**Hand-over after the visit to the bottle laboratory**

The customer is a drinks group that tests half-litre PET bottles at its own plants. Today people carry each bottle between balance, top-load tester and racks. They want a six-axis robot arm for the bench, with a gripper for these bottles. With similar laboratories I count on 1,500 a year.

- **Work:** 2 kg at the tool flange, hand included, centred 50 mm out. Reach 504 mm to the wrist centre. Bottles are 63 mm across, 243 mm tall, up to 0.55 kg, and also held upside down.
- **Stations stand all round:** the waist turns at least 200° each way. A loaded quarter turn takes 0.6 s at most, even stretched out. Bottles return to within 0.1 mm of the taught place.
- **Bench:** four M8 threads on a 135 mm square. The base gets 180 mm of width and 280 mm of depth, without cable plugs. Two people lift the arm on: 22 kg at most with its hand.
- **Supply:** their controller cabinet gives 200 V three-phase, for 440 W of rated motor power in all. Air is 5 bar, from a bench valve that holds pressure if the supply fails.
- **Tools:** flange to ISO 9409-1-31.5-4-M5.
- **Surroundings:** dry room up to 40 °C, IP30. No cable or hose may hang outside between bench and forearm.
- **Power cuts:** the arm must not sink, and must still know its position after a month switched off.

They run the arms themselves and pay for repairs. Their fitters have hexagon keys and little time: drives should be reachable by taking covers off, and any spare must fit any arm.

Works cost should stay under 6,500 dollars. We build small machines and assemble by hand at benches, with no matching of parts. Tools must pay back within two years.

# The design

**What the bottle and the bench ask for**

The worst static case is the arm stretched level with 2 kg at the flange. A 230 mm upper arm, a 50 mm elbow offset and a 270 mm forearm reach 230 + √(50² + 270²) = 504.6 mm. The load then hangs 504.6 + 70 + 50 = 624.6 mm from the shoulder axis and brings 2 × 9.81 × 0.625 = 12 N m. With the links' estimated masses the total is about 36 N m at the shoulder (J2) and 14 N m at the elbow (J3). At the wrist the load brings 2 × 9.81 × 0.12 = 2.4 N m.

**Where the two big motors go**

The shoulder and elbow motors need brakes, which makes each body 102 mm long. A shoulder narrow enough to stand inside a forked upper arm is 82 mm wide, so the J2 motor can't lie across it. Both motors therefore lie across the upper arm, whose casting is 112 mm wide. The price is small: 0.71 kg at 116 mm adds 0.8 N m to J2.

Motors in line with their joints would save the belts, but they would either stick out beside the arm or block the cables' way. With belts, the near side of the upper arm carries the drives and the far side the harness. Each fork is bolted to a reducer's output on the near side. On the far side a hollow trunnion runs in a 40 × 52 × 7 bearing, and the harness goes through it.

**Six drives out of 440 W**

Planetary gears with 5 arc minutes of play would move the wrist by 504 × 0.00145 = 0.7 mm, against the 0.1 mm allowed. All six joints get strain wave reducers. Three motors of 100 W, one of 60 W and two of 40 W use up the 440 W, so a larger J2 motor is not open to me.

| Joint | Torque before losses | Rated | Static need |
|---|---|---|---|
| J2 | 0.32 × 40/20 × 100 = 64 N m | 40 | about 36 |
| J3 | 0.32 × 100 = 32 N m | 21 | about 14 |
| J4 | 0.19 × 38/24 × 50 = 15 N m | 7 | about 2.6 |
| J5 | 0.127 × 80 = 10 N m | 5.4 | about 2.6 |

J2 is the tight one. J1 carries no weight, only acceleration. Its belt and reducer give 6,000 / (44/30) / 80 = 51 rpm, or 307°/s. With an estimated 1.8 kg m² and 70 N m peak, a quarter turn at 300°/s takes 1.57/5.24 + 5.24 × 1.8/70 = 0.43 s.

J5 is held by six M4 screws on a 30 mm circle. At 3 kN each and friction of 0.15 they carry 6 × 3,000 × 0.15 × 0.015 = 40 N m, against a 19 N m peak. J2 is much tighter: at 3 kN, eight M4 on 46 mm would carry 8 × 3,000 × 0.15 × 0.023 = 83 N m against a peak of 82. A torque wrench scatters far more than that 1%, and a slip would let the arm sag past its brake. So grade 12.9 screws on hardened washers go to 4.5 kN, with 0.2 × 4,500 × 0.004 = 3.6 N m on the wrench. They carry 8 × 4,500 × 0.15 × 0.023 = 124 N m, and still 93 if the wrench leaves them a quarter short. J1 has the same eight screws and washers against a peak of 70. J3's twelve M3 on 40 mm would carry 12 × 1,700 × 0.15 × 0.02 = 61 N m against 54; on hardened washers, at 2.5 kN and 1.5 N m each, they reach 90. All M3 and M4 cap screws in the arm are of this grade, so a repair can't mix them up. But a fitter who opens one of these three joints needs a torque wrench besides his keys.

**Lines through the turning joints**

The waist and forearm joints have through-bore reducers. A thin stainless tube with a PTFE sleeve keeps the harness off the spinning input, and leaves 18.6 mm of bore at J1 and 16.6 mm at J4. That bore, not torque, sets the J4 reducer: its unit is good for 16 N m and the joint is rated at 7.

The flange drive goes the other way. A belt turns a cross shaft on the J5 axis, and mitre gears pass the turn on. No wire goes beyond J5, but tilting the wrist turns the flange a little, which the controller must correct.

**Stopping a joint that turns more than once**

The waist has ±240°, so a fixed stop would block it within its own travel. A controller limit alone would let a fault wind up the harness. I use a hardened pin that pushes a loose dog along a groove, and the dog meets the groove's end at ±243°. At full speed the arm holds ½ × 1.8 × 5.24² = 25 J. The dog's urethane core gives about 15 mm, so the force peaks near 2 × 25 / 0.015 = 3.3 kN. J4 has the same kind of stop. J2 and J3 land on urethane buffers and J5 on a rubber pad.

**Castings that fit without matching**

Base, deck, shoulder, upper arm, elbow, forearm and wrist housing are A356 aluminium. At equal walls iron weighs about 2.7 times as much, and the mass limit has no room for it. Milling them from solid turns most of each block into chips, 1,500 times a year. Pressure die casting doesn't suit the closed rooms, which need sand cores, and its dies would be slow to pay back. Gravity die casting takes such cores. It asks for 1.5° of draft, walls of about 5 mm and 2 mm of stock on machined faces.

Any deck must fit any base. Two dowels 160 mm apart in two close holes would bind on normal scatter, so the deck has one reamed hole and one 6 mm slot that points at it. Six M4 screws at about 80 mm radius hold 6 × 3,000 × 0.15 × 0.08 = 216 N m by friction. The J1 stop brings 3,300 × 0.0565 = 186 N m. Screws a quarter short would hold only 162, but then the dowels take over: even alone they would carry 186 / 0.16 = 1.2 kN each, a shear of 93 N/mm² that steel pins stand.

**Skins, plates and bought parts**

Nine covers are moulded in ABS V0, most with 2.5 mm walls. Folded sheet would need no moulds, but it can't follow the crowned forearm that has to roll past the folded upper arm. One base cover serves both sides, which saves a mould. Lids, panels and motor plates are laser-cut and need no tool. The motor plates stay bare aluminium, to lead heat into the castings.

Motors, reducers, belts, bearings, sockets and the air gripper are bought. Each jaw presses with 40 N through two rods set 32° to either side, so a rod carries 40 / (2 cos 32°) = 24 N. Four rods at a friction of 0.2 hold 19 N, against 5.4 N for the heaviest bottle.

**Putting it together and getting back in**

The waist drive is built on the deck and lowered into the base. Turntable, shoulder and upper arm follow, then the elbow with its reducers, the forearm and the wrist. The main harness is then threaded through and clamped in each link up to the forearm, before the wrist motors, covers and hand go on. Its plugs pass the guide tubes, so no contact has to come out of its housing.

With their covers off, the J2, J3, J5 and J6 motors and belts come out sideways. A new J1 or J4 belt first needs the harness unplugged and drawn back.

**Check against the brief**

- 2 kg: met standing still, by calculation on estimated masses; J2 has 10% in hand. Continuous work at speed is to be tested.
- 504 mm reach: met, with 504.6 mm.
- Waist: met, 240° each way.
- Quarter turn: 0.43 s by calculation; to be tested.
- Return within 0.1 mm: to be tested.
- Bottle grip: met at rest by calculation; the grip at full acceleration, and whether an empty bottle dents, are to be tested.
- Base: met, 160 mm wide (180 allowed) and 253 mm deep over the air couplings (280 allowed).
- Mass: met, 19.6 kg with the hand, of 22 kg.
- 200 V, 440 W: met, with nothing spare until J4 takes its smaller motor.
- Bench holes and flange: met, with 9 mm holes on a 135 mm square and four M5 on a 31.5 mm circle.
- IP30: to be tested with the 2.5 mm rod. The elbow covers' front seam is drawn 0.6 mm wide, and the gaps round the forearm's sockets about 1.5 mm.
- 40 °C room: to be tested; the braked wrist motor is expected to be the hottest spot.
- Lines inside as far as the forearm: met. The gripper's thin hoses run outside from there. They bend tightly near the ends of J5 and J6, and can brush the upper arm when the elbow is folded hard. Their free length and clamps have to be worked out anew before release.
- Position after a month: met. Three 2 Ah cells feed six encoders at 0.2 mA for 6 / 0.0012 = 5,000 h; a month has 744.
- No sinking: missed at J4. J2, J3 and J5 have brakes, and no weight turns J1 or J6; J4 has none, and a bent wrist brings it about 2.6 N m. Gear friction fades with heat and wear, so the J4 motor needs a brake too. That would make the 60 W motor about 22 mm longer, and it would hit the upper arm at full stretch. J5's braked 40 W motor must take its place: it is 8 mm longer than today's and gives 0.127 × 38/24 × 50 = 10 N m before losses. It would end 71 mm behind the elbow axis, where the rounded corner of the near elbow cover leaves about 69, and its plugs point backwards, to where the harness turns. A deeper cover that still clears the upper arm, and a new path for the harness, have to be worked out.
- Drives behind covers: met for the motors and belts of four joints, missed for J1 and J4. Missed for the reducers too, since their joints have to be taken apart. Hexagon keys alone no longer do either: the output screws of J1, J2 and J3 need a torque wrench, a new belt a spring balance to tighten it, and a new motor a gauge to set its joint's zero. I see no cheap cure; will the customer accept these longer repairs and those tools?
- Any spare fits any arm: met at the deck by the slot; to be tested on the first lots.
- Cost and payback: served by gravity dies, the shared base cover, laser-cut plates and bought drives. Neither the 6,500 dollars nor the two years are shown yet; that takes quotes for parts and tools, and the hours at the bench.

The harness is my main compromise. At J3 a bundle of about 12 mm bends on about 25 mm, two diameters where seven or more is usual for moving cables. The arm's outline leaves no more room, so the bundle has to be made flatter there before release, and its life needs a test. It carries 200 V and the castings' earth, so worn wires could make the arm live. A return wire must let the cabinet check that earth and cut the power if it breaks. The joints' bearings may close that circuit past a break, so it has to be tried with the earth wire cut, and the customer must say whether the cabinet can do it. The first castings will be X-rayed at their thick corners.

**Held back by a sag, a shock and tight bends**

The model that follows has neither the J4 brake nor the earth's return wire yet, and both hold up its release. So do the bundle at J3 and the gripper's hoses, and the question about repairs, because a no would change the castings.

design.py (build123d, millimetres) builds the pieces and their assembly, and ends with product, the parts list, where each made piece names the folder of its shop programs. Its other words: bodies: what moves as one, the first standing still; joins: how the copies of a body hold; joints: a tree, each at 0 in the pose drawn; stops: copies that meet at the end of a range; couples: gears, screws, belts and cables; followers: pushed along until they touch; order: each copy with the way it comes from, and how far; show: about six seconds of the product at work; stands: false if it is held, hung or bolted down; mounted: what a wall, door or bench holds; yearly: how many are made in a year; spec: the ratings, loads, sizes and flows of such a product; drives: what moves each axis; tools: tool points with their payload; harnesses: wires and cables with their ends, holds and runs, cut to length. Part 1 of 4:

FILE: design.py
"""Six-axis bench robot, 2 kg payload, 504 mm reach, with a bottle gripper.

Each link is drawn in its own frame: x forward, y along its pitch axes, z up. The near side (-y) carries the belts, the far side (+y) the harness.
"""
import functools
import math

from build123d import *


# ---- Axes and pose
J2_HEIGHT, ARM_LENGTH, ELBOW_OFFSET, FOREARM_LENGTH, FLANGE_REACH = 295, 230, 50, 270, 70
POSE = {"J1": -5, "J2": 4, "J3": 104, "J4": 0, "J5": 72, "J6": 0}
RANGE = {"J1": (-240, 240), "J2": (-120, 120), "J3": (0, 160), "J4": (-200, 200), "J5": (-120, 120), "J6": (-360, 360)}

# ---- Castings, mouldings, screws
DRAFT, CAST_WALL, STOCK, COVER_WALL = 1.5, 5, 2, 2.5
LEAD_IN, PILOT_PLAY, PILOT_H = 0.5, 0.04, 1.5  # the play comes off each pilot's diameter
PITCH = {2.5: 0.45, 3: 0.5, 4: 0.7, 5: 0.8, 6: 1, 8: 1.25}
CLEARANCE = {2.5: 2.9, 3: 3.4, 4: 4.5, 5: 5.5, 8: 9}
CAP_HEAD = {2.5: (4.5, 2), 3: (5.5, 2.5), 4: (7, 3), 5: (8.5, 4), 8: (13, 6)}  # ISO 4762: head, key
BUTTON_HEAD = {3: (5.7, 1.65, 2), 4: (7.6, 2.2, 2.5), 5: (9.5, 2.75, 3), 6: (10.5, 3.3, 4)}  # ISO 7380: head, height, key
WASHER = {3: (3.2, 7, 0.5), 4: (4.3, 9, 0.8)}  # ISO 7089: hole, outside, thickness
WELL_D, PILLAR_D = 6.8, 6.2  # the covers' screw wells and the pillars under them

# ---- Outlines run anticlockwise round circles (u, v, radius); a negative radius is a hollow curve
# Base
FOOT, FOOT_H, ANCHOR_SQUARE, BASE_WALL = 160, 16, 135, 6
ANCHOR_L, ANCHOR_WASHER = 30, (8.4, 16, 1.6)  # ISO 4762 and ISO 7089, M8
BENCH_FACE = ANCHOR_L - FOOT_H - ANCHOR_WASHER[2]  # the foot lies on it, and the anchor bolts screw this far into the bench
LOCATING_HOLES, LOCATING_D = [(49, -73), (49, 73)], 6
BASE_H, BASE_W, RING_R, RING_Z = 144, 66, 90, 120
BASE_PLAN = [(15, 0, 60), (53, 61, 5), (-53, 61, 5), (-17, 0, 60), (-53, -61, 5), (53, -61, 5)]
BASE_ROOM = [(16, 0, 54), (32, 42, 18), (-32, 42, 18), (-15, 0, 54), (-32, -42, 18), (32, -42, 18)]
REAR_W, REAR_X, REAR_H, SPIGOT_X, SPIGOT_W, BOX_X, BOX_H = 58, -94, 134, -104, 54.5, -143, 65
BOTTOM_D, BOTTOM_RECESS, BOTTOM_OPENING, BOTTOM_PCD, FLOOR_Z = 122, 4, 100, 112, 11
GLIDE_T, GLIDE_SCREWS = 8, (50, (0, 180))  # a disc fills the floor's opening, and the harness slides on it
DECK_H = 152
DECK_UNDER, DECK_BOSS_R, DECK_PAD_R = 134, 58, 65  # the boss holds the J1 reducer, and a pad behind it the stop pin
DECK_SCREWS = [(81, 0), (55, 58), (-55, 58), (-81, 0), (-55, -58), (55, -58)]
DECK_DOWELS, DECK_DOWEL_D = [(75, 28), (-75, -28)], 4  # ISO 2338
DECK_SLOT_L, DECK_DOWEL_DEPTH = 6, 4.5  # the deck takes the front dowel in a hole, and the rear one in a slot that points at it
DECK_LEG = [(39, 27, 8), (31, 36, 8)]  # one on each side carries the J1 motor and takes its heat
SIDE_COVER_HALF, SIDE_COVER_Z, SIDE_COVER_CROWN, SIDE_COVER_R = 58, 18, 79, 220
SIDE_SCREWS = [(x, z) for x in (-51, 51) for z in (41, 127)]
BATTERY_COVER_ROWS = [(-94.5, 58, 132), (-122, 57.3, 131), (-150, 56.6, 110)]  # x, half width, top
BATTERY_COVER_SCREWS = [(-99, 75), (-99, 115)]
BATTERY_PLATE_SCREWS = [(y, z) for y in (-48, 48) for z in (84, 106)]
PANEL_Z, PANEL_SCREWS = 35, [(y, z) for y in (-52, 52) for z in (14, 56)]
# Shoulder
TURNTABLE_D, TURNTABLE_Z, TURNTABLE_TOP, SHOULDER_PILOT = 140, 153, 171, 68
SHOULDER_FLANGE_D, SHOULDER_FLANGE_TOP, SHOULDER_PCD, SHOULDER_DOWEL = 134, 179, 117, (50, 29)
SHOULDER_W, HEAD_R = 41, 52
SHOULDER_OUTLINE = [(0, J2_HEIGHT, HEAD_R), (-61, 238, -30), (-39, 178, 4), (37, 178, 4), (101, 246, -60)]
SHOULDER_PLATE = [(-28, 206, 5), (30, 206, 5), (30, 234, 5), (-23, 234, 5)]
SHOULDER_PLATE_SCREWS = [(-28, 207), (29, 207), (29, 233)]
SHOULDER_LUG = (21, 197, 52)  # half length, top, outer face
SHOULDER_RELIEF = [(-70, 171, 1), (-48, 187, 1), (-48, 192, 1), (-70, 192, 1)]  # the upper arm leans back over it
SHOULDER_PLUGS = {6: (49.5, 12, 284), 4: (40.3, 10, 198)}  # by thread
# Upper arm
ARM_NEAR, ARM_FAR, BELT_COVER_DEPTH, CABLE_COVER_DEPTH = -53, 59, 29, 22
OUTPUT_Y, FORK_FAR = -45, {"J2": 45, "J3": 51}  # inner faces of the cheeks
ARM_LOWER = [(-53, 131, 16), (0, 0, 55), (327.5, 150, -300), (47, 164, -20)]
ARM_OUTLINE = [*ARM_LOWER, (0, ARM_LENGTH, 28), (-60, 192, -39), (-38, 163, -12)]
ARM_FAR_OUTLINE = [*ARM_LOWER, (0, ARM_LENGTH, 53), (-38, 163, -12)]
ARM_BODY_TOP, ARM_ROOM_TOP, THROAT_R, THROAT_FRONT, THROAT_REAR = 175, 155, 55.5, 47.5, 44
BELT_COVER_SCREWS = [(-14, 178), (2.5, 123), (-48, 83), (33, 66)]
CABLE_COVER_SCREWS = [(35, 40), (-46, 40), (20, 186), (-18, 186)]
ARM_BRIDGES = [(0, 0, 146), (13, 153, 34)]
# Elbow
ELBOW_W, SEAM_X, FRONT_X, BOSS_X, BOSS_R, ROOT_R = 43, 80, 57, 46, 42.5, 47
ELBOW_OUTLINE = [(0, 0, 43.5), (12, -9, 36), (59, -6, -10), (62, 10, 6), (62, 38, 6), (-54, 38, 6), (-50, 26, 10), (-44, 15, 10), (-57, -9, -14)]
ELBOW_COVER = [(90, 77, 20), (-56, 76, 21), (-59, 52, 18), (-10, 12, 18), (90, 12, 18)]
ELBOW_COVER_W, ELBOW_COVER_Z, ELBOW_COVER_EDGE = 49, 28.5, 15
ELBOW_COVER_GAP = 0.6  # all along the covers' front edge, behind the drafted face of the J4 housing
ELBOW_COVER_SCREWS = [(-52, 37), (43, 38)]
ELBOW_TOP_LEG, ELBOW_SIDE_LEG = (9, 83, 92), (-32.5, 58)  # they carry the J4 motor and take its heat: half width, from z, to z; inner face, top
# Forearm
ROOT_X, ROOT_WALL, FOREARM_W, FOREARM_COVER_W, FORK_X, FORK_W = 81, 8, 33, 52, 210, 25.5
# Rows of y, half height at the root and radius of the nose. The root is crowned, so that it rolls past the upper arm when the elbow is folded
FOREARM_ROWS = [(0, 48, 43), (18, 45.5, 42.5), (FOREARM_W + STOCK, 40, 42)]
FOREARM_COVER_ROWS = [(FOREARM_W, 40.8, 42), (38, 37.5, 41.5), (43, 32.5, 40), (47, 27, 38), (50, 21, 35), (FOREARM_COVER_W, 14, 30)]
FOREARM_COVER_SCREWS = [(x, z) for x in (91, 239) for z in (18, 82)]
FOREARM_WINDOW, STRIP_SCREW, STRIP_END = 26.5, 31, 35.5  # from the J4 axis
HAND_SOCKET_X = 97
HAND_PLATE_X, AIR_OUTLET_X = 110, 129
# Wrist and hand
WRIST_W, WRIST_R, NECK_D, NECK_END = 24, 34, 60, 53
FLANGE_D, FLANGE_T, FLANGE_PCD, FLANGE_RECESS, FLANGE_RECESS_H, FLANGE_DOWEL = 40, 8, 31.5, 20, 6, 5  # ISO 9409-1-31.5-4-M5
ADAPTER_NECK, ADAPTER_D, ADAPTER_H, MOUNT_D, MOUNT_H, MOUNT_PCD = 18, 54, 29, 60, 23, 45
ADAPTER_PLAY = 0.1  # off the adapter's pilot, so that it and the dowel enter any tool flange together
GRIPPER, GRIPPER_SCREWS, JAW_STROKE = (38, 48, 24), (27, 24), 5
JAW_SPARE = 2  # on the bottle, each jaw is this far from shut
FINGER_T, ROD_D, ROD_L, ROD_ANGLE = 5, 6, 74, 32
BOTTLE_D, BOTTLE_H, BOTTLE_GAP = 63, 243, 4

# ---- End stops and origins
# Urethane buffers (diameter, height) stand BUFFER_GAP beyond both ends of J2 and J3, and a rubber pad beyond both ends of J5
BUFFER, FOLD_BUFFER, BUFFER_GAP = (12, 6), (16, 10), 0.6
FRONT_BUFFER, FOLD_BUFFER_X, TRANSPORT_HOLE = 64, 66, 17  # along the throat's slope; along the elbow; below the fold buffer
REAR_BUFFER, BUFFER_PAIR = 86, (-14, 14)  # along the throat's slope; y of the two there and at the stretched end of J3
WRIST_PAD = (12, 16, 28)  # width, and the heights between which its ramps run
# J1 and J4 go more than a turn: a hardened pin in one link takes a dog along a track in the other, until the dog meets the end of its groove.
# The dog is a urethane buffer of 60 Shore D between two steel shoes. From full speed it gives 15 mm at 3.3 kN (J1, 25 J) or 5 mm at 1.2 kN (J4, 3 J)
OVERRUN, DOG_PLAY, STOP_GAP = 3, 0.2, 0.5  # degrees from the controller's limit to the stop; at each flank of a dog; over a dog or pin
DOG_T, PIN_PROUD, PIN_GRIP, PIN_NEST, GROOVE_CORNER = 8, 4, 0.02, 0.5, 3.5
STOP = {  # the radii between which the dog runs, and those of the groove's cut; the shoe's corners; half the dog's angle; the buffer's width and half angle
    "J1": dict(pin=(8, 20), track=(48, 65), groove=(48, 65), corner=GROOVE_CORNER, half=38, buffer=(14, 28)),
    "J4": dict(pin=(6, 16), track=(32, 40), groove=(28, 44), corner=0.5, half=25, buffer=(6, 16))}
STOP_RING_FLOOR, STOP_RING_H, STOP_RING_GRIP, HEAD_ROOM = 3, 7, 3.8, 5.8  # the J4 groove is cut in a ring on the reducer's flange; holes for the screws' heads
# A gauge pin passes through a reamed hole of one link into the next when the axis stands at 0 (J3: at 90). J6 is set by a gauge
# that sits on the flange's dowel and lies against a flat of the wrist. Places are from the axis
ORIGIN_D, ORIGIN_DEPTH = 4, 5
ORIGIN = {"J1": (-55, 17, 0), "J2": (0, 0, -46), "J3": (40, 0, 23), "J4": (0, 28, 36), "J5": (27, 0, 14)}

# ---- Drives
# Strain wave units. z = 0 is the flange's seat; face: the output face above it; holes: thread, circle, angles
TWELVE, EIGHT, SIX, FOUR = range(15, 360, 30), range(0, 360, 45), range(0, 360, 60), range(45, 360, 90)
SIZE_20 = dict(od=95, flange=8, body=74, depth=25.5, face=19, out=62, case_holes=(3, 84, TWELVE), out_holes=(4, 46, EIGHT), shaft=26, grams=(938, 276, 120))
SIZE_17 = dict(od=79, flange=7, body=64, depth=28.5, face=20, out=54, case_holes=(3, 72, TWELVE), out_holes=(3, 40, TWELVE), shaft=24, grams=(640, 200, 100))
REDUCER = {
    "J1": dict(SIZE_20, name="through-bore gearhead size 20, ratio 80, 34 N m, gap-sealed input", ratio=80, bore=21, input=(34, -31.5), in_holes=(3, 27.5, SIX)),
    "J2": dict(SIZE_20, name="front-input unit 20, 100 to 1, 40 N m", ratio=100, pilot=32, in_holes=(3, 17, FOUR)),
    "J3": dict(SIZE_17, name="front-input unit 17, 100 to 1, 24 N m", ratio=100, pilot=32, in_holes=(3, 17, FOUR)),
    "J4": dict(SIZE_17, name="through-bore gearhead size 17, ratio 50, 16 N m, gap-sealed input", ratio=50, bore=19, input=(32, -35.5), in_holes=(3, 25.5, SIX)),
    "J5": dict(name="flat shaft-input unit 14, 80 to 1, 5.4 N m", ratio=80, od=68, flange=3, body=54, depth=0, face=20, out=44, pilot=12, shaft=5, stub=12.3,
               case_holes=(3, 61, range(30, 360, 60)), out_holes=(4, 30, SIX), out_dowel=(4, 30, [90]), grams=(205, 112, 3)),
    "J6": dict(name="shaft-input unit 11, 50 to 1, 3.5 N m", ratio=50, od=60, flats=48, flange=5, body=40, nose=44, depth=21, face=9, out=38, pilot=-12, shaft=5, stub=46, shoulder=22,
               case_holes=(3, 52, (33, 147, 213, 327)), out_holes=(3, 30, (77, 103, 167, 193, 257, 283)), grams=(132, 45, 8))}
# Servo motors: square flange, length, pilot, shaft and its length, thread and circle of the two screws, the pilot's height; the aluminium plate that leads the heat to the casting
FRAME_40 = dict(side=40, stator=52, pilot=30, shaft=8, stub=25, holes=(4, 46, (45, 225)), spigot=2.5, plate=5)
FRAME_28 = dict(side=28, stator=42, pilot=20, shaft=5, stub=15, holes=(3, 31, (45, 225)), spigot=1.5, plate=3)
MOTOR_FLANGE, ENCODER_L = 7, 16
MOTOR = {  # grams: stator, rotor, encoder, brake. tail: the sockets are on the rear face; lying: they lie on its back and open to the rear, this far from the flange
    "100 W": dict(FRAME_40, length=68, pins=4, amps=0.8, grams=(382, 33, 35, 0), name="AC servo motor 100 W 200 V, 0.32 N m, 0.8 A, 6000 rpm, 17 bit absolute encoder"),
    "100 W braked": dict(FRAME_40, length=102, pins=6, amps=0.8, tail=True, grams=(382, 46, 35, 247), name="AC servo motor 100 W 200 V, 0.32 N m, 0.8 A, 6000 rpm, 24 V brake, 17 bit absolute encoder"),
    "60 W": dict(FRAME_28, stator=56, length=72, pins=4, amps=0.7, grams=(228, 14, 18, 0), name="AC servo motor 60 W 200 V, 0.19 N m, 0.7 A, 6000 rpm, 17 bit absolute encoder"),
    "40 W": dict(FRAME_28, length=58, pins=4, amps=0.5, lying=52, grams=(172, 10, 18, 0), name="AC servo motor 40 W 200 V, 0.127 N m, 0.5 A, 6000 rpm, 17 bit absolute encoder"),
    "40 W braked": dict(FRAME_28, length=80, pins=6, amps=0.5, lying=64, grams=(172, 13, 18, 87), name="AC servo motor 40 W 200 V, 0.127 N m, 0.5 A, 6000 rpm, 24 V brake, 17 bit absolute encoder")}
# HTD 3M belts and pulleys. By belt width: hub length, flange, tooth face, set screws and their angles, belt's middle above the motor's face
BELT_PITCH, BELT_BACK, BELT_LAND, GROOVE_DEPTH, GROOVE_W = 3, 0.8, 0.38, 1.3, 2
TWO_FLATS = (0, 90)
PULLEY = {9: dict(hub=7.5, flange=1.2, face=10.3, screw=4, angles=(0,), lift=18), 6: dict(hub=4.5, flange=0.8, face=7, screw=3, angles=TWO_FLATS, lift=11)}
KEYED_SHAFT, KEY, KEY_L, KEY_SEAT, KEYWAY, KEY_LIFT = 8, 2, 10, 1.2, 1, 14  # DIN 6885 A; its middle above the motor's face
TENSION_TRAVEL = 2  # each way from where the belt is tight
# Teeth of the driven pulley, the motor's pulley and the belt; the motor's bearing from the axis. Its plate turns with it,
# and lies on bare casting with a tab to each slot (radii at root and end) or with pads (u from, to, v from, to)
WRIST_PLATE = dict(screw=3, pads=[(-22, 14, -STRIP_END, STRIP_END)], slots=[(u, v) for u in (-14, 7) for v in (-STRIP_SCREW, STRIP_SCREW)])
STAGE = {
    "J1": dict(motor="100 W", teeth=(44, 30, 65), width=9, bearing=0, turn=180, screw=4, tab=(19, 11), slots=[(6, 31), (6, -31)]),
    "J2": dict(motor="100 W braked", teeth=(40, 20, 112), width=9, bearing=108.3, turn=0, screw=4, pads=[(10, 35, 4, 27), (-4, 17, -46, -10)], slots=[(27, 17), (6, -32)]),
    "J3": dict(motor="100 W braked", teeth=(20, 20, 110), width=9, bearing=-88.7, turn=0, screw=4, pads=[(-20, 20, -42, -10), (5, 20, 10, 40)], slots=[(0, -32), (12.5, 30)]),
    "J4": dict(motor="60 W", teeth=(38, 24, 55), width=6, bearing=137, turn=-90, screw=3, tab=(12, 5.7), slots=[(22, -12), (-13, 24)]),
    "J5": dict(WRIST_PLATE, motor="40 W braked", teeth=(24, 24, 100), width=6, bearing=180, turn=0),
    "J6": dict(WRIST_PLATE, motor="40 W", teeth=(24, 24, 79), width=6, bearing=180, turn=180)}
RATING = {"J1": (24, 70, 300), "J2": (40, 82, 150), "J3": (21, 54, 300), "J4": (7, 20, 450), "J5": (5.4, 19, 450), "J6": (3.5, 8.3, 720)}  # N m rated and peak, degrees a second
J1_SEAT, J1_MOTOR_Z, J4_MOTOR_X = 143, 86, 9
J1_LEG_Z, J4_LEG_X = J1_MOTOR_Z + FRAME_40["plate"], J4_MOTOR_X + FRAME_28["plate"]
J2_SEAT, J3_SEAT, J4_SEAT = OUTPUT_Y + SIZE_20["face"], OUTPUT_Y + SIZE_17["face"], ROOT_X + PILOT_H - SIZE_17["face"]
J5_FACE = -FOREARM_W - REDUCER["J5"]["flange"] + REDUCER["J5"]["face"]
SUPPORT, SUPPORT_Y = (40, 52, 7), 34  # bore, outside, width; its wide clearance allows for the tight aluminium seat
GEAR_BEARING, PULLEY_BEARING = (6, 15, 5), (5, 16, 5)  # 696 and 625 on the cross shaft: inner rings tight, outer rings sliding
BEARING_GRIP, SHAFT_GRIP, SHAFT_FLOAT = 0.02, 0.006, 0.05
MOTOR_WINDOW = (44, 47)  # milled in the upper arm
TRUNNION_PILOT, TRUNNION_PCD, TRUNNION_D, TRUNNION_T, TRUNNION_BORE = 64, 72, 80, 3, 33
CARTRIDGE_PILOT, CARTRIDGE_SCREWS, CARTRIDGE_Y, WRIST_WEB = 20, (33, (30, 150, 210, 330)), (17, 34.5), 4
WRIST_DOWEL_DEPTH = 5.3  # the reamer stops inside the web, and the step keeps the J5 dowel out of the gears' room
BEARING_SPACER = (6.05, 8, CARTRIDGE_Y[1] - CARTRIDGE_Y[0] - GEAR_BEARING[2] - PULLEY_BEARING[2])  # between the inner rings
MITRE_MODULE, MITRE_TEETH, MITRE_FACE, MITRE_BACK, MITRE_SCREW_Z = 0.8, 20, 3.5, 16, 13
MITRE_SPACER = (5.05, 7, NECK_END - REDUCER["J6"]["shoulder"] - MITRE_BACK)  # sets the J6 gear's mounting distance from its shaft's shoulder
GUIDE_TUBE, GUIDE_L, GUIDE_WALL, GUIDE_MOUTH = {"J1": 20, "J4": 18}, 86, 0.5, 3  # outside; length past the collar; the radius over which the harness leaves
GUIDE_COLLAR, GUIDE_SCREWS, GUIDE_RECESS = (34, 2), (26.5, (0, 180)), 31
GUIDE_STUB, GUIDE_PLAY = 11, 0.2  # the tube goes on above the collar's seat; round it, in the holes and rings that it passes
LINER_WALL, LINER_GRIP, LINER_L = 0.2, 0.04, GUIDE_L + GUIDE_STUB - 1  # a PTFE sleeve is pushed into each tube; it has room to grow between the mouth rings
# A mouth ring sits on each end of a tube, caught by two set screws whose nylon tips stand in holes of the tube's wall
MOUTH_SKIRT, MOUTH_WALL, MOUTH_SCREWS = 7, 3.5, (-30, 30)
MOUTH_TURN = {"J1": (90, 90), "J4": (75, 0)}  # where the screws point, at the pulley's end and at the collar's
SET_SCREW_NYLON_D = 3  # thread, major diameter
SET_SCREW_NYLON_L = 4  # length with the tip
SET_SCREW_NYLON_PITCH = 0.5  # thread pitch, coarse
SET_SCREW_NYLON_KEY = 1.5  # hexagon socket, across flats
SET_SCREW_NYLON_SOCKET = 1.2  # socket depth
SET_SCREW_NYLON_TIP = 1.5  # tip diameter
SET_SCREW_NYLON_OUT = 0.75  # how far the tip stands out
SET_SCREW_NYLON_IN = 0.8  # how deep the tip sits in the screw

# ---- Battery, sockets, hoses and harness clamps
BATTERY_Z, BOARD, BOARD_HOLES, BOARD_Y, HOLDER, HOLDER_HOLES, HOLDER_Y = 96, (26, 54, 1.6), 44, 31, (58, 51, 14), (36, (26, 206)), -14
SOCKET = {"power": (56, 16, 13, 9), "signal": (46, 14, 13, 9), "hand": (30, 15, 11, 8), "air": (30, 15, 15, 5)}  # length, width, before and behind the panel's face
POLES = {"power": (20, 5, 6, 1.4), "signal": (40, 2, 4, 0.8), "hand": (10, 2.5, 5, 1.2)}  # in two rows: number, pitch, between the rows, pin
PANEL_T, LID_T, BOARD_R = 3, 2, 2
BOARD_POLES = {"J2": {"+5V": range(1, 6), "GND": range(6, 11), "BAT": range(11, 16)},  # the trunk's five encoders
               "J3": {"GND": (1, 2), "SENSE": [3], "BAT": [4], "+5V": (5, 6)}}  # the waist's encoder, then the controller
PAIR_D = 1.8
BASE_EARTH, SITE_EARTH, SHOULDER_EARTH, ARM_EARTH, ELBOW_EARTH, FOREARM_EARTH = (-116, -35), (-120, 30), (-13, -27, 215), (18, 58), (-35, 37.5, 42), (124, 81)
SHOULDER_PAD_Y, TERMINAL_T, TOOTHED_WASHER = 30, 0.8, (4.3, 8, 0.5)
AIR_PITCH, HOSE_D, HAND_HOSE_D, HOSE_CLAMP, HAND_CLAMP = 7, 4, 2, (220, 52), (-71, 8)  # x and z on the forearm; angle and z on the gripper mount
AIR_ELBOW = (8, 5)  # reach and height of the outlet's elbows, which lead the hand's hose along the cover, clear of the upper arm
CELL_D, CELL_L, CELL_PITCH = 14.5, 50.3, 16
ARM_TIE, SHOULDER_TIE, BASE_TIE, FLOOR_TIE, ELBOW_TIE = (10, 141), (11, 222), (-93, 3), (-64, -35), (-1, 37.5, 56)
FOREARM_TIE, ROOF_TIE = (152, -25, 17), (126, 2.4, 72)  # the roof's lug hangs between the ways of two J4 screws
CLAMP_REACH, CLAMP_BAND = 11, 1.2

X, Y, Z = Vector(1, 0, 0), Vector(0, 1, 0), Vector(0, 0, 1)
UP, DOWN = (Align.CENTER, Align.CENTER, Align.MIN), (Align.CENTER, Align.CENTER, Align.MAX)
CUT, FLIP = Mode.SUBTRACT, Rot(180, 0, 0)


# ======== Shapes that recur

def seat(point, way):
    """A place on a face: z points out of the face, x lies along the link's x, or along its y on faces that look forward or back."""
    return Location(Plane(point, x_dir=Y if abs(way.X) > 0.01 else X, z_dir=way))


def bolt_circle(face, circle, angles):
    return [face * Rot(0, 0, a) * Pos(circle / 2, 0) for a in angles]


def on_side(points, y):
    """Seats at (x, z) points of a side face."""
    return [seat((x, y, z), Y if y > 0 else -Y) for x, z in points]


def oblong(u0, u1, v0, v1, r):
    return [(u0 + r, v0 + r, r), (u1 - r, v0 + r, r), (u1 - r, v1 - r, r), (u0 + r, v1 - r, r)]


def outline(circles, inset=0):
    """The face inside tangents and arcs that run round the circles."""
    rounds = [(Vector(u, v), r - inset) for u, v, r in circles]
    pairs = list(zip(rounds, rounds[1:] + rounds[:1]))
    normals = [math.atan2((q - p).Y, (q - p).X) - math.acos((r - s) / (q - p).length) for (p, r), (q, s) in pairs]
    touch = lambda p, r, a: p + Vector(math.cos(a), math.sin(a)) * r
    edges = []
    for k, ((p, r), (q, s)) in enumerate(pairs):
        a, b = normals[k - 1], normals[k]
        sweep = (b - a) % math.tau if r > 0 else -((a - b) % math.tau)
        edges += [Edge.make_three_point_arc(touch(p, r, a), touch(p, r, a + sweep / 2), touch(p, r, b)), Edge.make_line(touch(p, r, b), touch(q, s, b))]
    return Face(Wire(edges))


def sector(inner, outer, half, corner):
    """Part of a ring, about +x. The centres of its round corners lie at that half angle."""
    polar = lambda r, a: Vector(r, 0).rotate(Axis.Z, a)
    arcs = [Edge.make_three_point_arc(polar(r, -half), polar(r, 0), polar(r, half)) for r in (inner + corner, outer - corner)]
    return Face(Wire([*arcs, *(Edge.make_line(arcs[0] @ k, arcs[1] @ k) for k in (0, 1))]).offset_2d(corner))


def lean(depth, draft=DRAFT):
    return abs(depth) * math.tan(math.radians(draft))


def slab(circles, y0, y1, edge=0, inset=0):
    """An (x, z) outline drawn from y0 to y1 with draft, its edge at y1 rounded."""
    solid = Solid.make_loft([(Plane.XZ.offset(-y) * outline(circles, inset + lean(y - y0))).outer_wire() for y in (y0, y1)], ruled=True)
    return solid.fillet(edge, solid.edges().group_by(Axis.Y)[0 if y1 < y0 else -1]) if edge else solid


def block(circles, near, far, edge=0, inset=0):
    """Two slabs that meet at the parting, y = 0."""
    return slab(circles, 0, near, edge, inset).fuse(slab(circles, 0, far, edge, inset))


def prism(circles, plane, start, end, edge=0):
    solid = Solid.extrude(plane.offset(start) * outline(circles), plane.z_dir * (end - start))
    return solid.fillet(edge, [e for f in solid.faces().filter_by(Axis((0, 0, 0), plane.z_dir)) for e in f.edges()]) if edge else solid


def rod(d, start, way, length, draft=0):
    plane = Plane(start, z_dir=way)
    return Solid.make_cone(d / 2, d / 2 - lean(length, draft), length, plane) if draft else Solid.make_cylinder(d / 2, length, plane)


def wedge(points, plane):
    """A polygon drawn right through the link."""
    return Solid.extrude(plane.offset(-400) * Face(Wire.make_polygon(points)), plane.z_dir * 800)


def turned(profile):
    """The solid of a (radius, z) profile."""
    return Solid.revolve(Face(Wire.make_polygon([(r, 0, z) for r, z in profile])), 360, Axis.Z)


# ======== Machined features. Each cuts the part that is being built, and is listed in FEATURES for its program.

FEATURES = {}
_cuts = []


def machined(make):
    @functools.cache
    @functools.wraps(make)
    def build(*sizes):
        _cuts.clear()
        part = make(*sizes)
        FEATURES[(make.__name__, *sizes)] = list(_cuts)
        return part
    return build


def mill_flat(face, length, width, height=STOCK + 2, corner=0):
    """Clears a rectangle down to the face."""
    _cuts.append(dict(kind="flat", seats=[face], length=length, width=width, height=height, corner=corner))
    shape = outline(oblong(-length / 2, length / 2, -width / 2, width / 2, corner)) if corner else Face.make_rect(length, width)
    add(face * Solid.extrude(shape, Z * height), mode=CUT)


def spot_face(seats, d, height=STOCK + 1, cored=0, island=0):
    """Clears a circle, or a ring round an island, down to each seat."""
    _cuts.append(dict(kind="ring" if island else "round", seats=[s * Pos(0, 0, height) for s in seats], d=d, depth=height, cored=cored, island=island))
    add([s * turned([(island / 2, 0), (d / 2, 0), (d / 2, height), (island / 2, height)]) for s in seats], mode=CUT)


def bore(face, d, depth, cored=0, fit=True, through=False):
    """A bore from the face down; one that fits is H7 and has a lead-in. cored: the hole that is there before."""
    _cuts.append(dict(kind="round", seats=[face], d=d, depth=depth, cored=cored, fit=fit, through=through))
    mouth = [(d / 2, -LEAD_IN), (d / 2 + LEAD_IN, 0)] if fit else [(d / 2, 0)]
    add(face * turned([(0, 0), (0, -depth), (d / 2, -depth), *mouth]), mode=CUT)


def line_bore(face, d, depth, cored):
    """A through bore that is roughed from its face, and finished from behind in the clamping that bores the seat opposite."""
    bore(face, d, depth, cored, through=True)
    _cuts[-1]["rough"] = True
    _cuts.append(dict(kind="line", seats=[face * Pos(0, 0, -depth) * FLIP], d=d, depth=depth, through=True))


def arc_groove(floor, height, *sizes):
    """Clears a sector down to the floor."""
    _cuts.append(dict(kind="arc", seats=[floor], height=height, sizes=sizes))
    add(floor * Solid.extrude(sector(*sizes), Z * height), mode=CUT)


def key_floor(z):
    return seat((0, KEYED_SHAFT / 2 - KEY_SEAT, z), Y) * Rot(0, 0, 90)


def key_room():
    return prism([(way * (KEY_L - KEY) / 2, 0, KEY / 2) for way in (-1, 1)], Plane.XY, 0, KEY)


def key_seat(floor):
    _cuts.append(dict(kind="key", seats=[floor], length=KEY_L, width=KEY, height=KEY_SEAT))
    add(floor * key_room(), mode=CUT)


def dowel_slot(face, d, length, depth):
    """A slot along the face's x, whose flanks fit a dowel of that diameter."""
    width = d + PILOT_PLAY
    _cuts.append(dict(kind="slot", seats=[face], length=length, width=width, depth=depth))
    add(face * prism([(way * (length - width) / 2, 0, width / 2) for way in (-1, 1)], Plane.XY, -depth, 0), mode=CUT)


def drill(seats, d, depth, ream=False, jig=False):
    """Holes with their full diameter to the depth."""
    _cuts.append(dict(kind="ream" if ream else "drill", seats=seats, d=d, depth=depth, jig=jig))
    tip = [(d / 2 - 0.1, -depth), (d / 2 - 0.1, -depth - 1), (0, -depth - 1 - 0.18 * d)] if ream else [(0, -depth - 0.18 * d)]
    add([s * turned([(0, 0), (d / 2, 0), (d / 2, -depth), *tip]) for s in seats], mode=CUT)


def tap(seats, m, depth, jig=False):
    """Threads to the depth; the tap drill goes two pitches further. jig: it lies too deep or aslant for the mill."""
    _cuts.append(dict(kind="tap", seats=seats, d=m, depth=depth, jig=jig))
    core, end = m - PITCH[m], depth + 2 * PITCH[m]
    add([s * turned([(0, 0), (m / 2, 0), (m / 2, -depth), (core / 2, -depth), (core / 2, -end), (0, -end - 0.18 * core)]) for s in seats], mode=CUT)


# ======== Where the drives sit, each in the frame of the link that carries it

def pitch_radius(teeth):
    return teeth * BELT_PITCH / math.tau


@functools.cache
def centres(axis):
    """The distance between the pulleys at which the belt is tight."""
    driven, driver, belt = STAGE[axis]["teeth"]
    r1, r2, c = pitch_radius(driven), pitch_radius(driver), 100
    for _ in range(30):
        a = math.asin((r1 - r2) / c)
        c = (belt * BELT_PITCH - r1 * (math.pi + 2 * a) - r2 * (math.pi - 2 * a)) / (2 * math.cos(a))
    return c


REDUCER_SEAT = {"J1": seat((0, 0, J1_SEAT), Z), "J2": seat((0, J2_SEAT, J2_HEIGHT), -Y), "J3": seat((0, J3_SEAT, 0), -Y), "J4": seat((J4_SEAT, 0, ELBOW_OFFSET), X),
                "J5": seat((FOREARM_LENGTH, -FOREARM_W - REDUCER["J5"]["flange"], ELBOW_OFFSET), Y), "J6": seat((0, 0, -NECK_END), -Z)}
# On the driven pulley's axis, level with the motor's face
STAGE_SEAT = {"J1": seat((0, 0, J1_MOTOR_Z), Z), "J2": seat((0, ARM_NEAR, 0), -Y), "J3": seat((0, ARM_NEAR, ARM_LENGTH), -Y), "J4": seat((J4_MOTOR_X, 0, ELBOW_OFFSET), X),
              "J5": seat((FOREARM_LENGTH, -FOREARM_W, ELBOW_OFFSET), -Y), "J6": seat((FOREARM_LENGTH, FOREARM_W, ELBOW_OFFSET), Y)}


def motor_seat(axis):
    turn = STAGE[axis]["bearing"]
    return STAGE_SEAT[axis] * Rot(0, 0, turn) * Pos(centres(axis), 0) * Rot(0, 0, -turn)


def slot_seats(axis, height=0):
    return [motor_seat(axis) * Pos(Vector(u, v, height).rotate(Axis.Z, STAGE[axis]["turn"])) for u, v in STAGE[axis]["slots"]]


def case_seats(axis):
    return bolt_circle(REDUCER_SEAT[axis], *REDUCER[axis]["case_holes"][1:])


def throat(side, along):
    """A seat on the front (1) or rear (-1) slope of the upper arm's throat, which faces the pedestal at the end of J2's travel."""
    a = math.radians(RANGE["J2"][1] - 90)
    inward, run = Vector(-side * math.sin(a), 0, math.cos(a)), Vector(side * math.cos(a), 0, math.sin(a))
    return seat(inward * (THROAT_FRONT if side > 0 else THROAT_REAR) + run * along, -inward)


def elbow_at(angle):
    return Pos(0, 0, ARM_LENGTH) * Rot(0, angle - 90, 0)


def stretch_seat(y):
    """A seat on the upper arm that faces the straight of the elbow's heel when J3 is stretched."""
    (x0, z0, r), (x1, z1, _) = ELBOW_OUTLINE[6:8]
    out = Vector(z1 - z0, 0, x0 - x1).normalized()
    return elbow_at(RANGE["J3"][0]) * seat(Vector((x0 + x1) / 2, y, (z0 + z1) / 2) + out * (r - lean(BUFFER_PAIR[0]) + BUFFER_GAP + BUFFER[1]), -out)


def stop_radius(axis):
    return sum(STOP[axis]["track"]) / 2


def pin_angle(axis):
    """From the middle of a dog to the pin that lies in the nest of its shoe."""
    stop = STOP[axis]
    return stop["half"] + math.degrees(math.asin((GROOVE_CORNER - PIN_NEST + stop["pin"][0] / 2) / stop_radius(axis)))


def groove_half(axis):
    """Half the angle of a stop's groove."""
    return RANGE[axis][1] + OVERRUN - 180 + STOP[axis]["half"] + round(pin_angle(axis))


def stop_groove(axis, depth):
    arc_groove(GROOVE_FLOOR[axis], depth, *STOP[axis]["groove"], groove_half(axis), GROOVE_CORNER)


def stop_pin_hole(axis, depth):
    """An undersize dowel reamer goes right through, which lets the air out."""
    drill([STOP_PIN[axis]], STOP[axis]["pin"][0] - PIN_GRIP, depth + 0.5, ream=True)


def origin_hole(axis, centre, way, depth=ORIGIN_DEPTH, turn=Location()):
    """centre: where the axis meets the face."""
    drill([turn * seat(Vector(centre) + ORIGIN[axis], way)], ORIGIN_D, depth, ream=True)


J1_FACE, TURNTABLE_UNDER = J1_SEAT + SIZE_20["face"], DECK_H + PIN_PROUD + STOP_GAP
STOP_RING_SEAT = REDUCER_SEAT["J4"] * Pos(0, 0, SIZE_17["flange"]) * Rot(0, 0, -90)
GROOVE_FLOOR = {"J1": seat((0, 0, DECK_H + DOG_T + STOP_GAP), -Z), "J4": seat((0, 0, STOP_RING_FLOOR), Z)}  # in the turntable, and in the stop ring
STOP_PIN = {"J1": seat((-stop_radius("J1"), 0, DECK_H), Z), "J4": seat((ROOT_X, 0, ELBOW_OFFSET + stop_radius("J4")), -X)}
PIN_BOSS = STOP["J4"]["pin"][1] - PIN_PROUD + 2  # the forearm's root is this thick round its pin
GUIDE_SEAT = {"J1": seat((0, 0, TURNTABLE_TOP + 1), Z), "J4": seat((ROOT_X + ROOT_WALL, 0, ELBOW_OFFSET), X)}
EARTH_SEAT = {"base": seat((*BASE_EARTH, FLOOR_Z + 2), Z), "shoulder": seat(SHOULDER_EARTH, -Y), "upper arm": on_side([ARM_EARTH], ARM_FAR)[0],
              "elbow": seat(ELBOW_EARTH, Z), "forearm": on_side([FOREARM_EARTH], -FOREARM_W)[0]}  # bare of paint
SITE_EARTH_SEAT = on_side([SITE_EARTH], REAR_W - 1)[0]
SHOULDER_POST = seat((SHOULDER_TIE[0], SHOULDER_PAD_Y, SHOULDER_TIE[1]), -Y)
ELBOW_POST, FOREARM_POST, ROOF_POST = seat(ELBOW_TIE, -X), seat(FOREARM_TIE, Y), seat(ROOF_TIE, Y)
FOLD_SEAT = elbow_at(RANGE["J3"][1]) * Pos(FOLD_BUFFER_X, 0, ELBOW_OFFSET - ROOT_R - FOLD_BUFFER[1] - BUFFER_GAP)  # faces the folded elbow
BUFFER_SEATS = [throat(1, FRONT_BUFFER), *(Pos(0, y, 0) * throat(-1, REAR_BUFFER) for y in BUFFER_PAIR), *(stretch_seat(y) for y in BUFFER_PAIR)]


# ======== Castings. A skin has its machining stock on; a core runs on outside the skin as its prints. Rooms, seats and threads inside

def stocked(x0, x1, z0, z1, half):
    """A box whose four faces along y carry machining stock and draft."""
    more = STOCK + lean(half) / 2
    return block(oblong(x0 - more, x1 + more, z0 - more, z1 + more, 3), -half, half)


ANCHORS = GridLocations(ANCHOR_SQUARE, ANCHOR_SQUARE, 2, 2).locations


@functools.cache
def base_skin():
    with BuildPart() as skin:
        add(block(oblong(-FOOT / 2 - 2, FOOT / 2 + 2, -12, FOOT_H + 3.5, 3), -FOOT / 2, FOOT / 2))
        add(prism(oblong(-FOOT / 2 - 3, FOOT / 2 + 3, -FOOT / 2 - 0.5, FOOT / 2 + 0.5, 14), Plane.XY, -20, 30), mode=Mode.INTERSECT)
        add(prism([(x, y + math.copysign(STOCK, y) * bool(y), r) for x, y, r in BASE_PLAN], Plane.XY, 0, BASE_H + 10))
        add(turned([(0, RING_Z - 5), (55, RING_Z - 5), (RING_R - 2, RING_Z), (RING_R, RING_Z + 2), (RING_R, BASE_H + 10), (0, BASE_H + 10)])
            & Solid.make_box(200, 2 * (BASE_W + STOCK), 200, Plane((-100, -BASE_W - STOCK, 0))))
        add(block(oblong(REAR_X - 0.5, -50, -12, REAR_H + 1, 5), -REAR_W, REAR_W, 2))  # rear flange
        add(block(oblong(SPIGOT_X - STOCK - 1, -60, 40, REAR_H - 6, 5), -SPIGOT_W, SPIGOT_W, 3))  # spigot under the battery cover
        add(block(oblong(BOX_X - STOCK - 1, -60, -12, BOX_H, 4), -REAR_W, REAR_W, 2))  # connector box
        add(stocked(-200, 200, 0, BASE_H, FOOT / 2 + 1), mode=Mode.INTERSECT)
    return skin.part


@functools.cache
def base_cores():
    with BuildPart() as core:
        add(prism(BASE_ROOM, Plane.XY, FLOOR_Z, BASE_H + 30, 4))
        add(rod(BOTTOM_OPENING, (0, 0, -25), Z, 45))
        add(prism(oblong(-42, 42, 30, 114, 10), Plane.XZ, -BASE_W - 20, BASE_W + 20))  # side windows
        add(prism(oblong(BOX_X + 9, -40, FLOOR_Z, BOX_H - BASE_WALL - 1, 5), Plane.XZ, BASE_WALL - REAR_W, REAR_W - BASE_WALL, 4))
        add(prism(oblong(REAR_X + BASE_WALL, -40, 30, RING_Z + 4, 5), Plane.XZ, BASE_WALL - REAR_W + 1, REAR_W - BASE_WALL - 1, 4))
        add(prism(oblong(-47, 47, FLOOR_Z + 2, BOX_H - BASE_WALL - 2, 5), Plane.YZ, BOX_X - 25, BOX_X + 20))  # panel window
        add(prism(oblong(-43, 43, 45, RING_Z, 6), Plane.YZ, BOX_X + 10, -60, 4))  # battery window and the top of the box
        add(rod(8.5, EARTH_SEAT["base"].position + Z * 1.5, -Z, 5, -12), mode=CUT)
    return [core.part]


@machined
def make_base():
    with BuildPart() as base:
        add(base_skin())
        add(base_cores(), mode=CUT)
        under, top = seat((0, 0, 0), -Z), seat((0, 0, BASE_H), Z)
        mill_flat(under * Pos(-32, 0), 240, 170)
        bore(under, BOTTOM_D + 2, BOTTOM_RECESS, cored=BOTTOM_OPENING, fit=False)
        tap(bolt_circle(under * Pos(0, 0, -BOTTOM_RECESS), BOTTOM_PCD, FOUR), 3, 8)
        drill([under * p for p in ANCHORS], CLEARANCE[8], FOOT_H + 2)
        drill([seat((x, y, 0), -Z) for x, y in LOCATING_HOLES], LOCATING_D, 9, ream=True)
        tap([seat((x, y, 0), -Z) for x, y in (BASE_TIE, FLOOR_TIE)], 3, FLOOR_Z + 1.5)
        tap([seat((*BASE_EARTH, 0), -Z)], 4, FLOOR_Z + 5.5)
        spot_face([EARTH_SEAT["base"]], 10)
        spot_face([SITE_EARTH_SEAT], 12)
        tap([SITE_EARTH_SEAT], 4, BASE_WALL + 1.5)
        spot_face([top], 2 * RING_R + 0.4, STOCK + 2, cored=100)
        tap([top * Pos(p) for p in DECK_SCREWS], 4, 10)
        drill([top * Pos(p) for p in DECK_DOWELS], DECK_DOWEL_D, 6, ream=True)
        for way in (-1, 1):
            mill_flat(seat((0, way * BASE_W, FOOT_H + 70), Y * way), 200, 140, height=FOOT / 2 - BASE_W + 1, corner=10)  # cover seat
            for end in (-1, 1):  # the foot is flat under the whole of each anchor's washer
                mill_flat(seat((end * 72, way * (REAR_W + 0.5), FOOT_H + 6), Y * way), 32, 12, height=FOOT / 2 - REAR_W, corner=3)
            tap(on_side(SIDE_SCREWS, way * BASE_W), 3, 7)
            tap(on_side(BATTERY_COVER_SCREWS, way * SPIGOT_W), 3, 6)
        mill_flat(seat((BOX_X, 0, BOX_H / 2), -X), 126, 76)
        tap([seat((BOX_X, y, z), -X) for y, z in PANEL_SCREWS], 3, 7)
        mill_flat(seat((SPIGOT_X, 0, BOX_H + 37), -X), 140, 70, corner=10)
        tap([seat((SPIGOT_X, y, z), -X) for y, z in BATTERY_PLATE_SCREWS], 3, 7)
    return base.part


@functools.cache
def deck_skin():
    """Parted at its underside."""
    low, high = BASE_H - STOCK, DECK_H + STOCK
    with BuildPart() as skin:
        add(rod(2 * RING_R, (0, 0, low), Z, high - low, 2))
        add(wedge([(-BASE_W + 0.3, low), (BASE_W - 0.3, low), (BASE_W - 0.8, high), (-BASE_W + 0.8, high)], Plane.YZ), mode=Mode.INTERSECT)
        boss = [(0, 0, DECK_BOSS_R), (25 - DECK_PAD_R, 0, 25)]
        add(Solid.make_loft([(Plane.XY.offset(z) * outline(boss, 0.3 + lean(low - z, 2))).outer_wire() for z in (DECK_UNDER, low)], ruled=True))
        for way in (-1, 1):
            leg = [(x, way * y, r) for x, y, r in DECK_LEG]
            add(Solid.make_loft([(Plane.XY.offset(z) * outline(leg, -lean(z - J1_LEG_Z))).outer_wire() for z in (J1_LEG_Z - STOCK, DECK_UNDER)], ruled=True))
        add(turned([(0, DECK_UNDER - 5), (35.5, DECK_UNDER - 5), (35, low), (35.2, J1_SEAT + STOCK), (45.5, J1_SEAT + STOCK), (46, high + 1), (0, high + 1)]), mode=CUT)
    return skin.part


@machined
def make_deck():
    unit = REDUCER["J1"]
    with BuildPart() as deck:
        add(deck_skin())
        top, legs = seat((0, 0, DECK_H), Z), [s * FLIP for s in slot_seats("J1", FRAME_40["plate"])]
        for leg in legs:
            mill_flat(leg, 34, 34)
        for way in (-1, 1):
            mill_flat(seat((0, way * (DECK_BOSS_R + 11), BASE_H), -Z), 90, 22, corner=10)
        spot_face([seat((0, 0, BASE_H), -Z)], 2 * RING_R + 12, BASE_H - DECK_UNDER, island=2 * DECK_PAD_R + 2)
        tap(legs, 4, 9.5)
        front, rear = (Vector(x, y, BASE_H) for x, y in DECK_DOWELS)
        drill([seat(front, -Z)], DECK_DOWEL_D, DECK_DOWEL_DEPTH, ream=True)
        dowel_slot(Location(Plane(rear, x_dir=front - rear, z_dir=-Z)), DECK_DOWEL_D, DECK_SLOT_L, DECK_DOWEL_DEPTH)
        mill_flat(top, 190, 140)
        bore(top, unit["od"] + 1, DECK_H - J1_SEAT, cored=70, fit=False)
        bore(REDUCER_SEAT["J1"], unit["body"], J1_SEAT - DECK_UNDER, cored=70, through=True)
        tap(case_seats("J1"), 3, 10)
        spot_face([top * Pos(x, y, -4) for x, y in DECK_SCREWS], 8, 4)
        drill([top * Pos(x, y, -4) for x, y in DECK_SCREWS], CLEARANCE[4], 4.5)
        stop_pin_hole("J1", DECK_H - DECK_UNDER)
        origin_hole("J1", top.position, Z)
    return deck.part

@functools.cache
def shoulder_skin():
    half, top, out = SHOULDER_LUG
    r = SHOULDER_FLANGE_D / 2
    with BuildPart() as skin:
        add(block(SHOULDER_OUTLINE, -SHOULDER_W - STOCK, SHOULDER_W + STOCK, 2.5))
        add(turned([(0, TURNTABLE_TOP - 8), (r, TURNTABLE_TOP - 8), (r, SHOULDER_FLANGE_TOP - 2), (r - 2, SHOULDER_FLANGE_TOP), (38, SHOULDER_FLANGE_TOP + 11), (0, SHOULDER_FLANGE_TOP + 11)]))
        add(block(oblong(-half, half, TURNTABLE_TOP + 3, top + 1, 4), -out, out, 2))  # lugs
        landing = (Pos(0, 0, J2_HEIGHT) * Rot(0, RANGE["J2"][0], 0) * throat(-1, REAR_BUFFER) * Pos(0, 0, BUFFER[1] + BUFFER_GAP)).position
        add(block(oblong(landing.X - lean(BUFFER_PAIR[0]), -28, landing.Z - 12, landing.Z + 10, 3), -23, 23, 1.5))  # the rear buffers land square on this pad
        add([slab(SHOULDER_RELIEF, y, 0, inset=-lean(y)) for y in (-45, 45)], mode=CUT)
        add(stocked(-100, 100, TURNTABLE_TOP, 400, r + 1), mode=Mode.INTERSECT)
    return skin.part


@functools.cache
def shoulder_cores():
    with BuildPart() as core:
        add(prism([(0, J2_HEIGHT, HEAD_R - CAST_WALL - 1), (-61, 238, -36), (-22, 205, 8), (27, 205, 8), (101, 246, -66)], Plane.XZ, -SUPPORT_Y + 2, -J2_SEAT - 11, 3))
        add(prism([(-18, 233, 7), (-25, 195, 7), (28, 195, 7), (28, 233, 7)], Plane.XZ, CAST_WALL - SHOULDER_W, SHOULDER_W - CAST_WALL, 4))
        add(rod(9, SHOULDER_POST.position - Y, Y, 12, -12), mode=CUT)
        add(EARTH_SEAT["shoulder"] * prism([(0, 0, 5), (-22, 0, 8)], Plane.XY, -7, 0.5), mode=CUT)  # the earth screw's lug, close behind the window
        add(rod(58, (0, 0, TURNTABLE_TOP - 25), Z, 50))
        add(prism(oblong(-21, 23, 206, 233, 6), Plane.XZ, SHOULDER_W - 10, SHOULDER_W + 20))  # window
        add(seat((0, 0, J2_HEIGHT), Y) * turned([(0, -65), (45, -65), (46, J2_SEAT - STOCK), (35, J2_SEAT - STOCK), (35, 0), (22, 0), (21, 65), (0, 65)]))
    return [core.part]


def support_seat(face, wall, cored=42):
    """The seat of a support bearing in a far wall, in line with the reducer's. The reducer locates the joint, so this ring is free to slide."""
    line_bore(face, SUPPORT[1], wall, cored)


@machined
def make_shoulder():
    unit = REDUCER["J2"]
    with BuildPart() as shoulder:
        add(shoulder_skin())
        add(shoulder_cores(), mode=CUT)
        under, near, far = seat((0, 0, TURNTABLE_TOP), -Z), seat((0, -SHOULDER_W, J2_HEIGHT), -Y), seat((0, SHOULDER_W, J2_HEIGHT), Y)
        for way in (-1, 1):
            mill_flat(seat((0, way * SHOULDER_W, SHOULDER_LUG[1] + 82), Y * way), 130, 160, corner=10)
        bore(near, unit["od"] + 1, SHOULDER_W + J2_SEAT, cored=70, fit=False)
        bore(REDUCER_SEAT["J2"], unit["body"], 12, cored=70, through=True)
        tap(case_seats("J2"), 3, 9)
        tap(on_side(SHOULDER_PLATE_SCREWS, -SHOULDER_W), 3, 7)
        support_seat(far, SHOULDER_W - SUPPORT_Y + 2)
        origin_hole("J2", far.position, Y)
        spot_face([SHOULDER_POST], 10)
        spot_face([EARTH_SEAT["shoulder"]], 12)
        tap([SHOULDER_POST], 3, 7, jig=True)
        tap([EARTH_SEAT["shoulder"]], 4, 8.5)
        mill_flat(under, 144, 144)
        bore(under, SHOULDER_PILOT, 3, cored=58)
        drill(bolt_circle(under, SHOULDER_PCD, SIX), CLEARANCE[5], 13)
        drill([seat((*SHOULDER_DOWEL, TURNTABLE_TOP), -Z)], 4, 4.5, ream=True)
        origin_hole("J1", under.position, -Z, 13)
        spot_face(bolt_circle(seat((0, 0, SHOULDER_FLANGE_TOP - 4), Z), SHOULDER_PCD, SIX), 12.5, 11)
        for m, point in SHOULDER_PLUGS.items():
            spot_face([seat(point, X)], m + 6)
            tap([seat(point, X)], m, 8)
    return shoulder.part


@functools.cache
def upper_arm_skin():
    with BuildPart() as skin:
        add(slab(ARM_OUTLINE, 0, ARM_NEAR - STOCK))
        add(slab(ARM_FAR_OUTLINE, 0, ARM_FAR + STOCK))
    return skin.part


def throat_room(y0, y1, more=0):
    """The room in which the shoulder swings between the cheeks."""
    front, rear = ([(throat(side, along) * Pos(0, 0, -more)).position for along in (28, 115)] for side in (1, -1))
    corners = [(p.X, y0, p.Z) for p in (*rear[::-1], *front)] + [(front[1].X, y0, -75), (rear[1].X, y0, -75)]
    return Solid.extrude(Face(Wire.make_polygon(corners)), Y * (y1 - y0)).fuse(rod(2 * (THROAT_R + more), (0, y0, 0), Y, y1 - y0))


def elbow_room(y0, y1):
    """The room between the cheeks at J3. Under it the body ends in a ridge, whose two slopes carry the buffers."""
    slopes = []
    for place, low in ((stretch_seat(0), ARM_ROOM_TOP + 3), (FOLD_SEAT, 122)):
        p, n = place.position, place.z_axis.direction
        slopes.append([(p.X + (p.Z - z) * n.Z / n.X, y0, z) for z in (low, ARM_BODY_TOP)])
    rear, front = slopes
    corners = [(-75, y0, rear[0][2]), *rear, *front[::-1], (75, y0, front[0][2]), (75, y0, ARM_LENGTH + 72), (-75, y0, ARM_LENGTH + 72)]
    return Solid.extrude(Face(Wire.make_polygon(corners)), Y * (y1 - y0))


@functools.cache
def upper_arm_cores():
    cheek = OUTPUT_Y - 1
    forks = [throat_room(cheek, FORK_FAR["J2"]), elbow_room(cheek, FORK_FAR["J3"])]
    cores = []
    for fork, z, axis in zip(forks, (0, ARM_LENGTH), ("J2", "J3")):
        with BuildPart() as core:
            add(fork)
            add(rod(REDUCER[axis]["out"] - 4, (0, cheek, z), Y, 1 + STOCK, 10), mode=CUT)  # pad for the reducer's output
            add(rod(TRUNNION_PILOT - 2 * STOCK, (0, 0, z), Y, ARM_FAR + 15))
            add(rod(REDUCER[axis]["pilot"] - 2 * STOCK, (0, 0, z), -Y, 15 - ARM_NEAR))
        cores.append(core.part)
    with BuildPart() as room:
        add(Solid.extrude(Plane.XZ.offset(-cheek) * outline(ARM_OUTLINE, CAST_WALL + 1), Y * (ARM_FAR + 20 - cheek)))
        add([throat_room(-100, 100, CAST_WALL), Solid.make_box(200, 300, 200, Plane((-100, -150, ARM_ROOM_TOP))), FOLD_SEAT * Solid.make_box(100, 300, 50, Plane((0, -150, -CAST_WALL)))], mode=CUT)
        add([rod(d, (x, -100, z), Y, 200) for x, z, d in ARM_BRIDGES], mode=CUT)  # these tie each fork's cheeks, and feed the near one
        for axis in ("J2", "J3"):  # the motors go in through the near wall
            for stock, end in ((0, ARM_NEAR - ARM_FAR - 20), (1, 15)):
                u, v = (size / 2 - stock for size in MOTOR_WINDOW)
                add(motor_seat(axis) * prism(oblong(-u, u, -v, v, 8), Plane.XY, ARM_NEAR - cheek, end))
    return [*cores, room.part]


@machined
def make_upper_arm():
    with BuildPart() as arm:
        add(upper_arm_skin())
        add(upper_arm_cores(), mode=CUT)
        mill_flat(seat((-7, ARM_NEAR, 102), -Y), 134, 324)
        mill_flat(seat((-7, ARM_FAR, 114), Y), 134, 348)
        for axis, z in (("J2", 0), ("J3", ARM_LENGTH)):
            unit, near, far = REDUCER[axis], seat((0, ARM_NEAR, z), -Y), seat((0, ARM_FAR, z), Y)
            m, circle, angles = unit["out_holes"]
            bore(far, TRUNNION_PILOT, ARM_FAR - FORK_FAR[axis], cored=TRUNNION_PILOT - 2 * STOCK, through=True)
            spot_face([seat((0, OUTPUT_Y, z), Y)], unit["out"] - 2, cored=unit["pilot"] - 2 * STOCK)
            bore(seat((0, OUTPUT_Y, z), Y), unit["pilot"], OUTPUT_Y - ARM_NEAR, cored=unit["pilot"] - 2 * STOCK, through=True)
            tap(bolt_circle(far, TRUNNION_PCD, SIX), 3, 9)
            drill(bolt_circle(near, circle, angles), CLEARANCE[m], OUTPUT_Y - ARM_NEAR + STOCK)
            tap(slot_seats(axis), 4, 9.5)
            mill_flat(motor_seat(axis) * Pos(0, 0, -MOTOR_FLANGE - 1), *MOTOR_WINDOW, height=MOTOR_FLANGE + 1, corner=5)
            origin_hole(axis, far.position, Y, ARM_FAR - FORK_FAR[axis] + 1)
        tap(on_side(BELT_COVER_SCREWS, ARM_NEAR), 3, 8)
        tap(on_side([*CABLE_COVER_SCREWS, ARM_TIE], ARM_FAR), 3, 9)
        tap([EARTH_SEAT["upper arm"]], 4, 8.5)
        tap([*BUFFER_SEATS, FOLD_SEAT, FOLD_SEAT * Pos(TRANSPORT_HOLE, 0)], 4, 6.5, jig=True)
    return arm.part


@functools.cache
def elbow_skin():
    with BuildPart() as skin:
        add(block(ELBOW_OUTLINE, -ELBOW_W, ELBOW_W, 1.5))
        add(wedge([(FRONT_X + 2, -60), (120, -60), (120, 60), (FRONT_X + 2, 60)], Plane.XY), mode=CUT)
        front = block(oblong(0, 140, ELBOW_OFFSET - ROOT_R, ELBOW_OFFSET + ROOT_R, 20), -ELBOW_W, ELBOW_W, 14)
        add(front & wedge([(FRONT_X - 1, 0), (FRONT_X + 0.3, -50), (SEAM_X + 1.2, -50), (SEAM_X + 2.5, 0), (SEAM_X + 1.2, 50), (FRONT_X + 0.3, 50)], Plane.XY))
        add(rod(2 * BOSS_R, (BOSS_X - 5, 0, ELBOW_OFFSET), X, 22) & stocked(BOSS_X, 100, -20, 120, BOSS_R + 1))
        half, low, high = ELBOW_TOP_LEG
        add(block(oblong(J4_LEG_X - STOCK - 1, BOSS_X + 5, low, high, 2), -half, half))
        add(slab(oblong(J4_LEG_X - STOCK - 1.5, FRONT_X + 2, 30, ELBOW_SIDE_LEG[1] + 1, 2), 0, -ELBOW_W, 1.5))
        x, _, z = ELBOW_TIE
        add(slab(oblong(x - STOCK - 1, x + 7, 30, z + 6, 3), 0, ELBOW_W - 0.5, 1.5))  # carries the harness clamp
    return skin.part


@functools.cache
def elbow_cores():
    with BuildPart() as core:
        add(prism([(0, 0, 38), (12, -9, 30), (35.5, 66, 7), (-47, 66, 7), (-47, 22, 7), (-57, -9, -19.5)], Plane.XZ, -SUPPORT_Y + 2, -J3_SEAT - 10, 3))
        add(seat((0, 0, 0), Y) * turned([(0, -65), (37, -65), (38, J3_SEAT - STOCK), (30, J3_SEAT - STOCK), (30, 0), (22, 0), (21, 65), (0, 65)]))
        add(prism(oblong(J4_LEG_X - 7, BOSS_X - 4, ELBOW_OFFSET - 7.5, 70, 3), Plane.XZ, 0, -ELBOW_SIDE_LEG[0]))  # beside the side leg
        add(seat((0, 0, ELBOW_OFFSET), X) * turned([(0, 3), (21, 3), (23, 13), (23, 30), (34, 30), (34, BOSS_X - 3), (30, BOSS_X - 3), (30, J4_SEAT + STOCK), (38, J4_SEAT + STOCK), (38, SEAM_X + 25), (0, SEAM_X + 25)]))
    return [core.part]
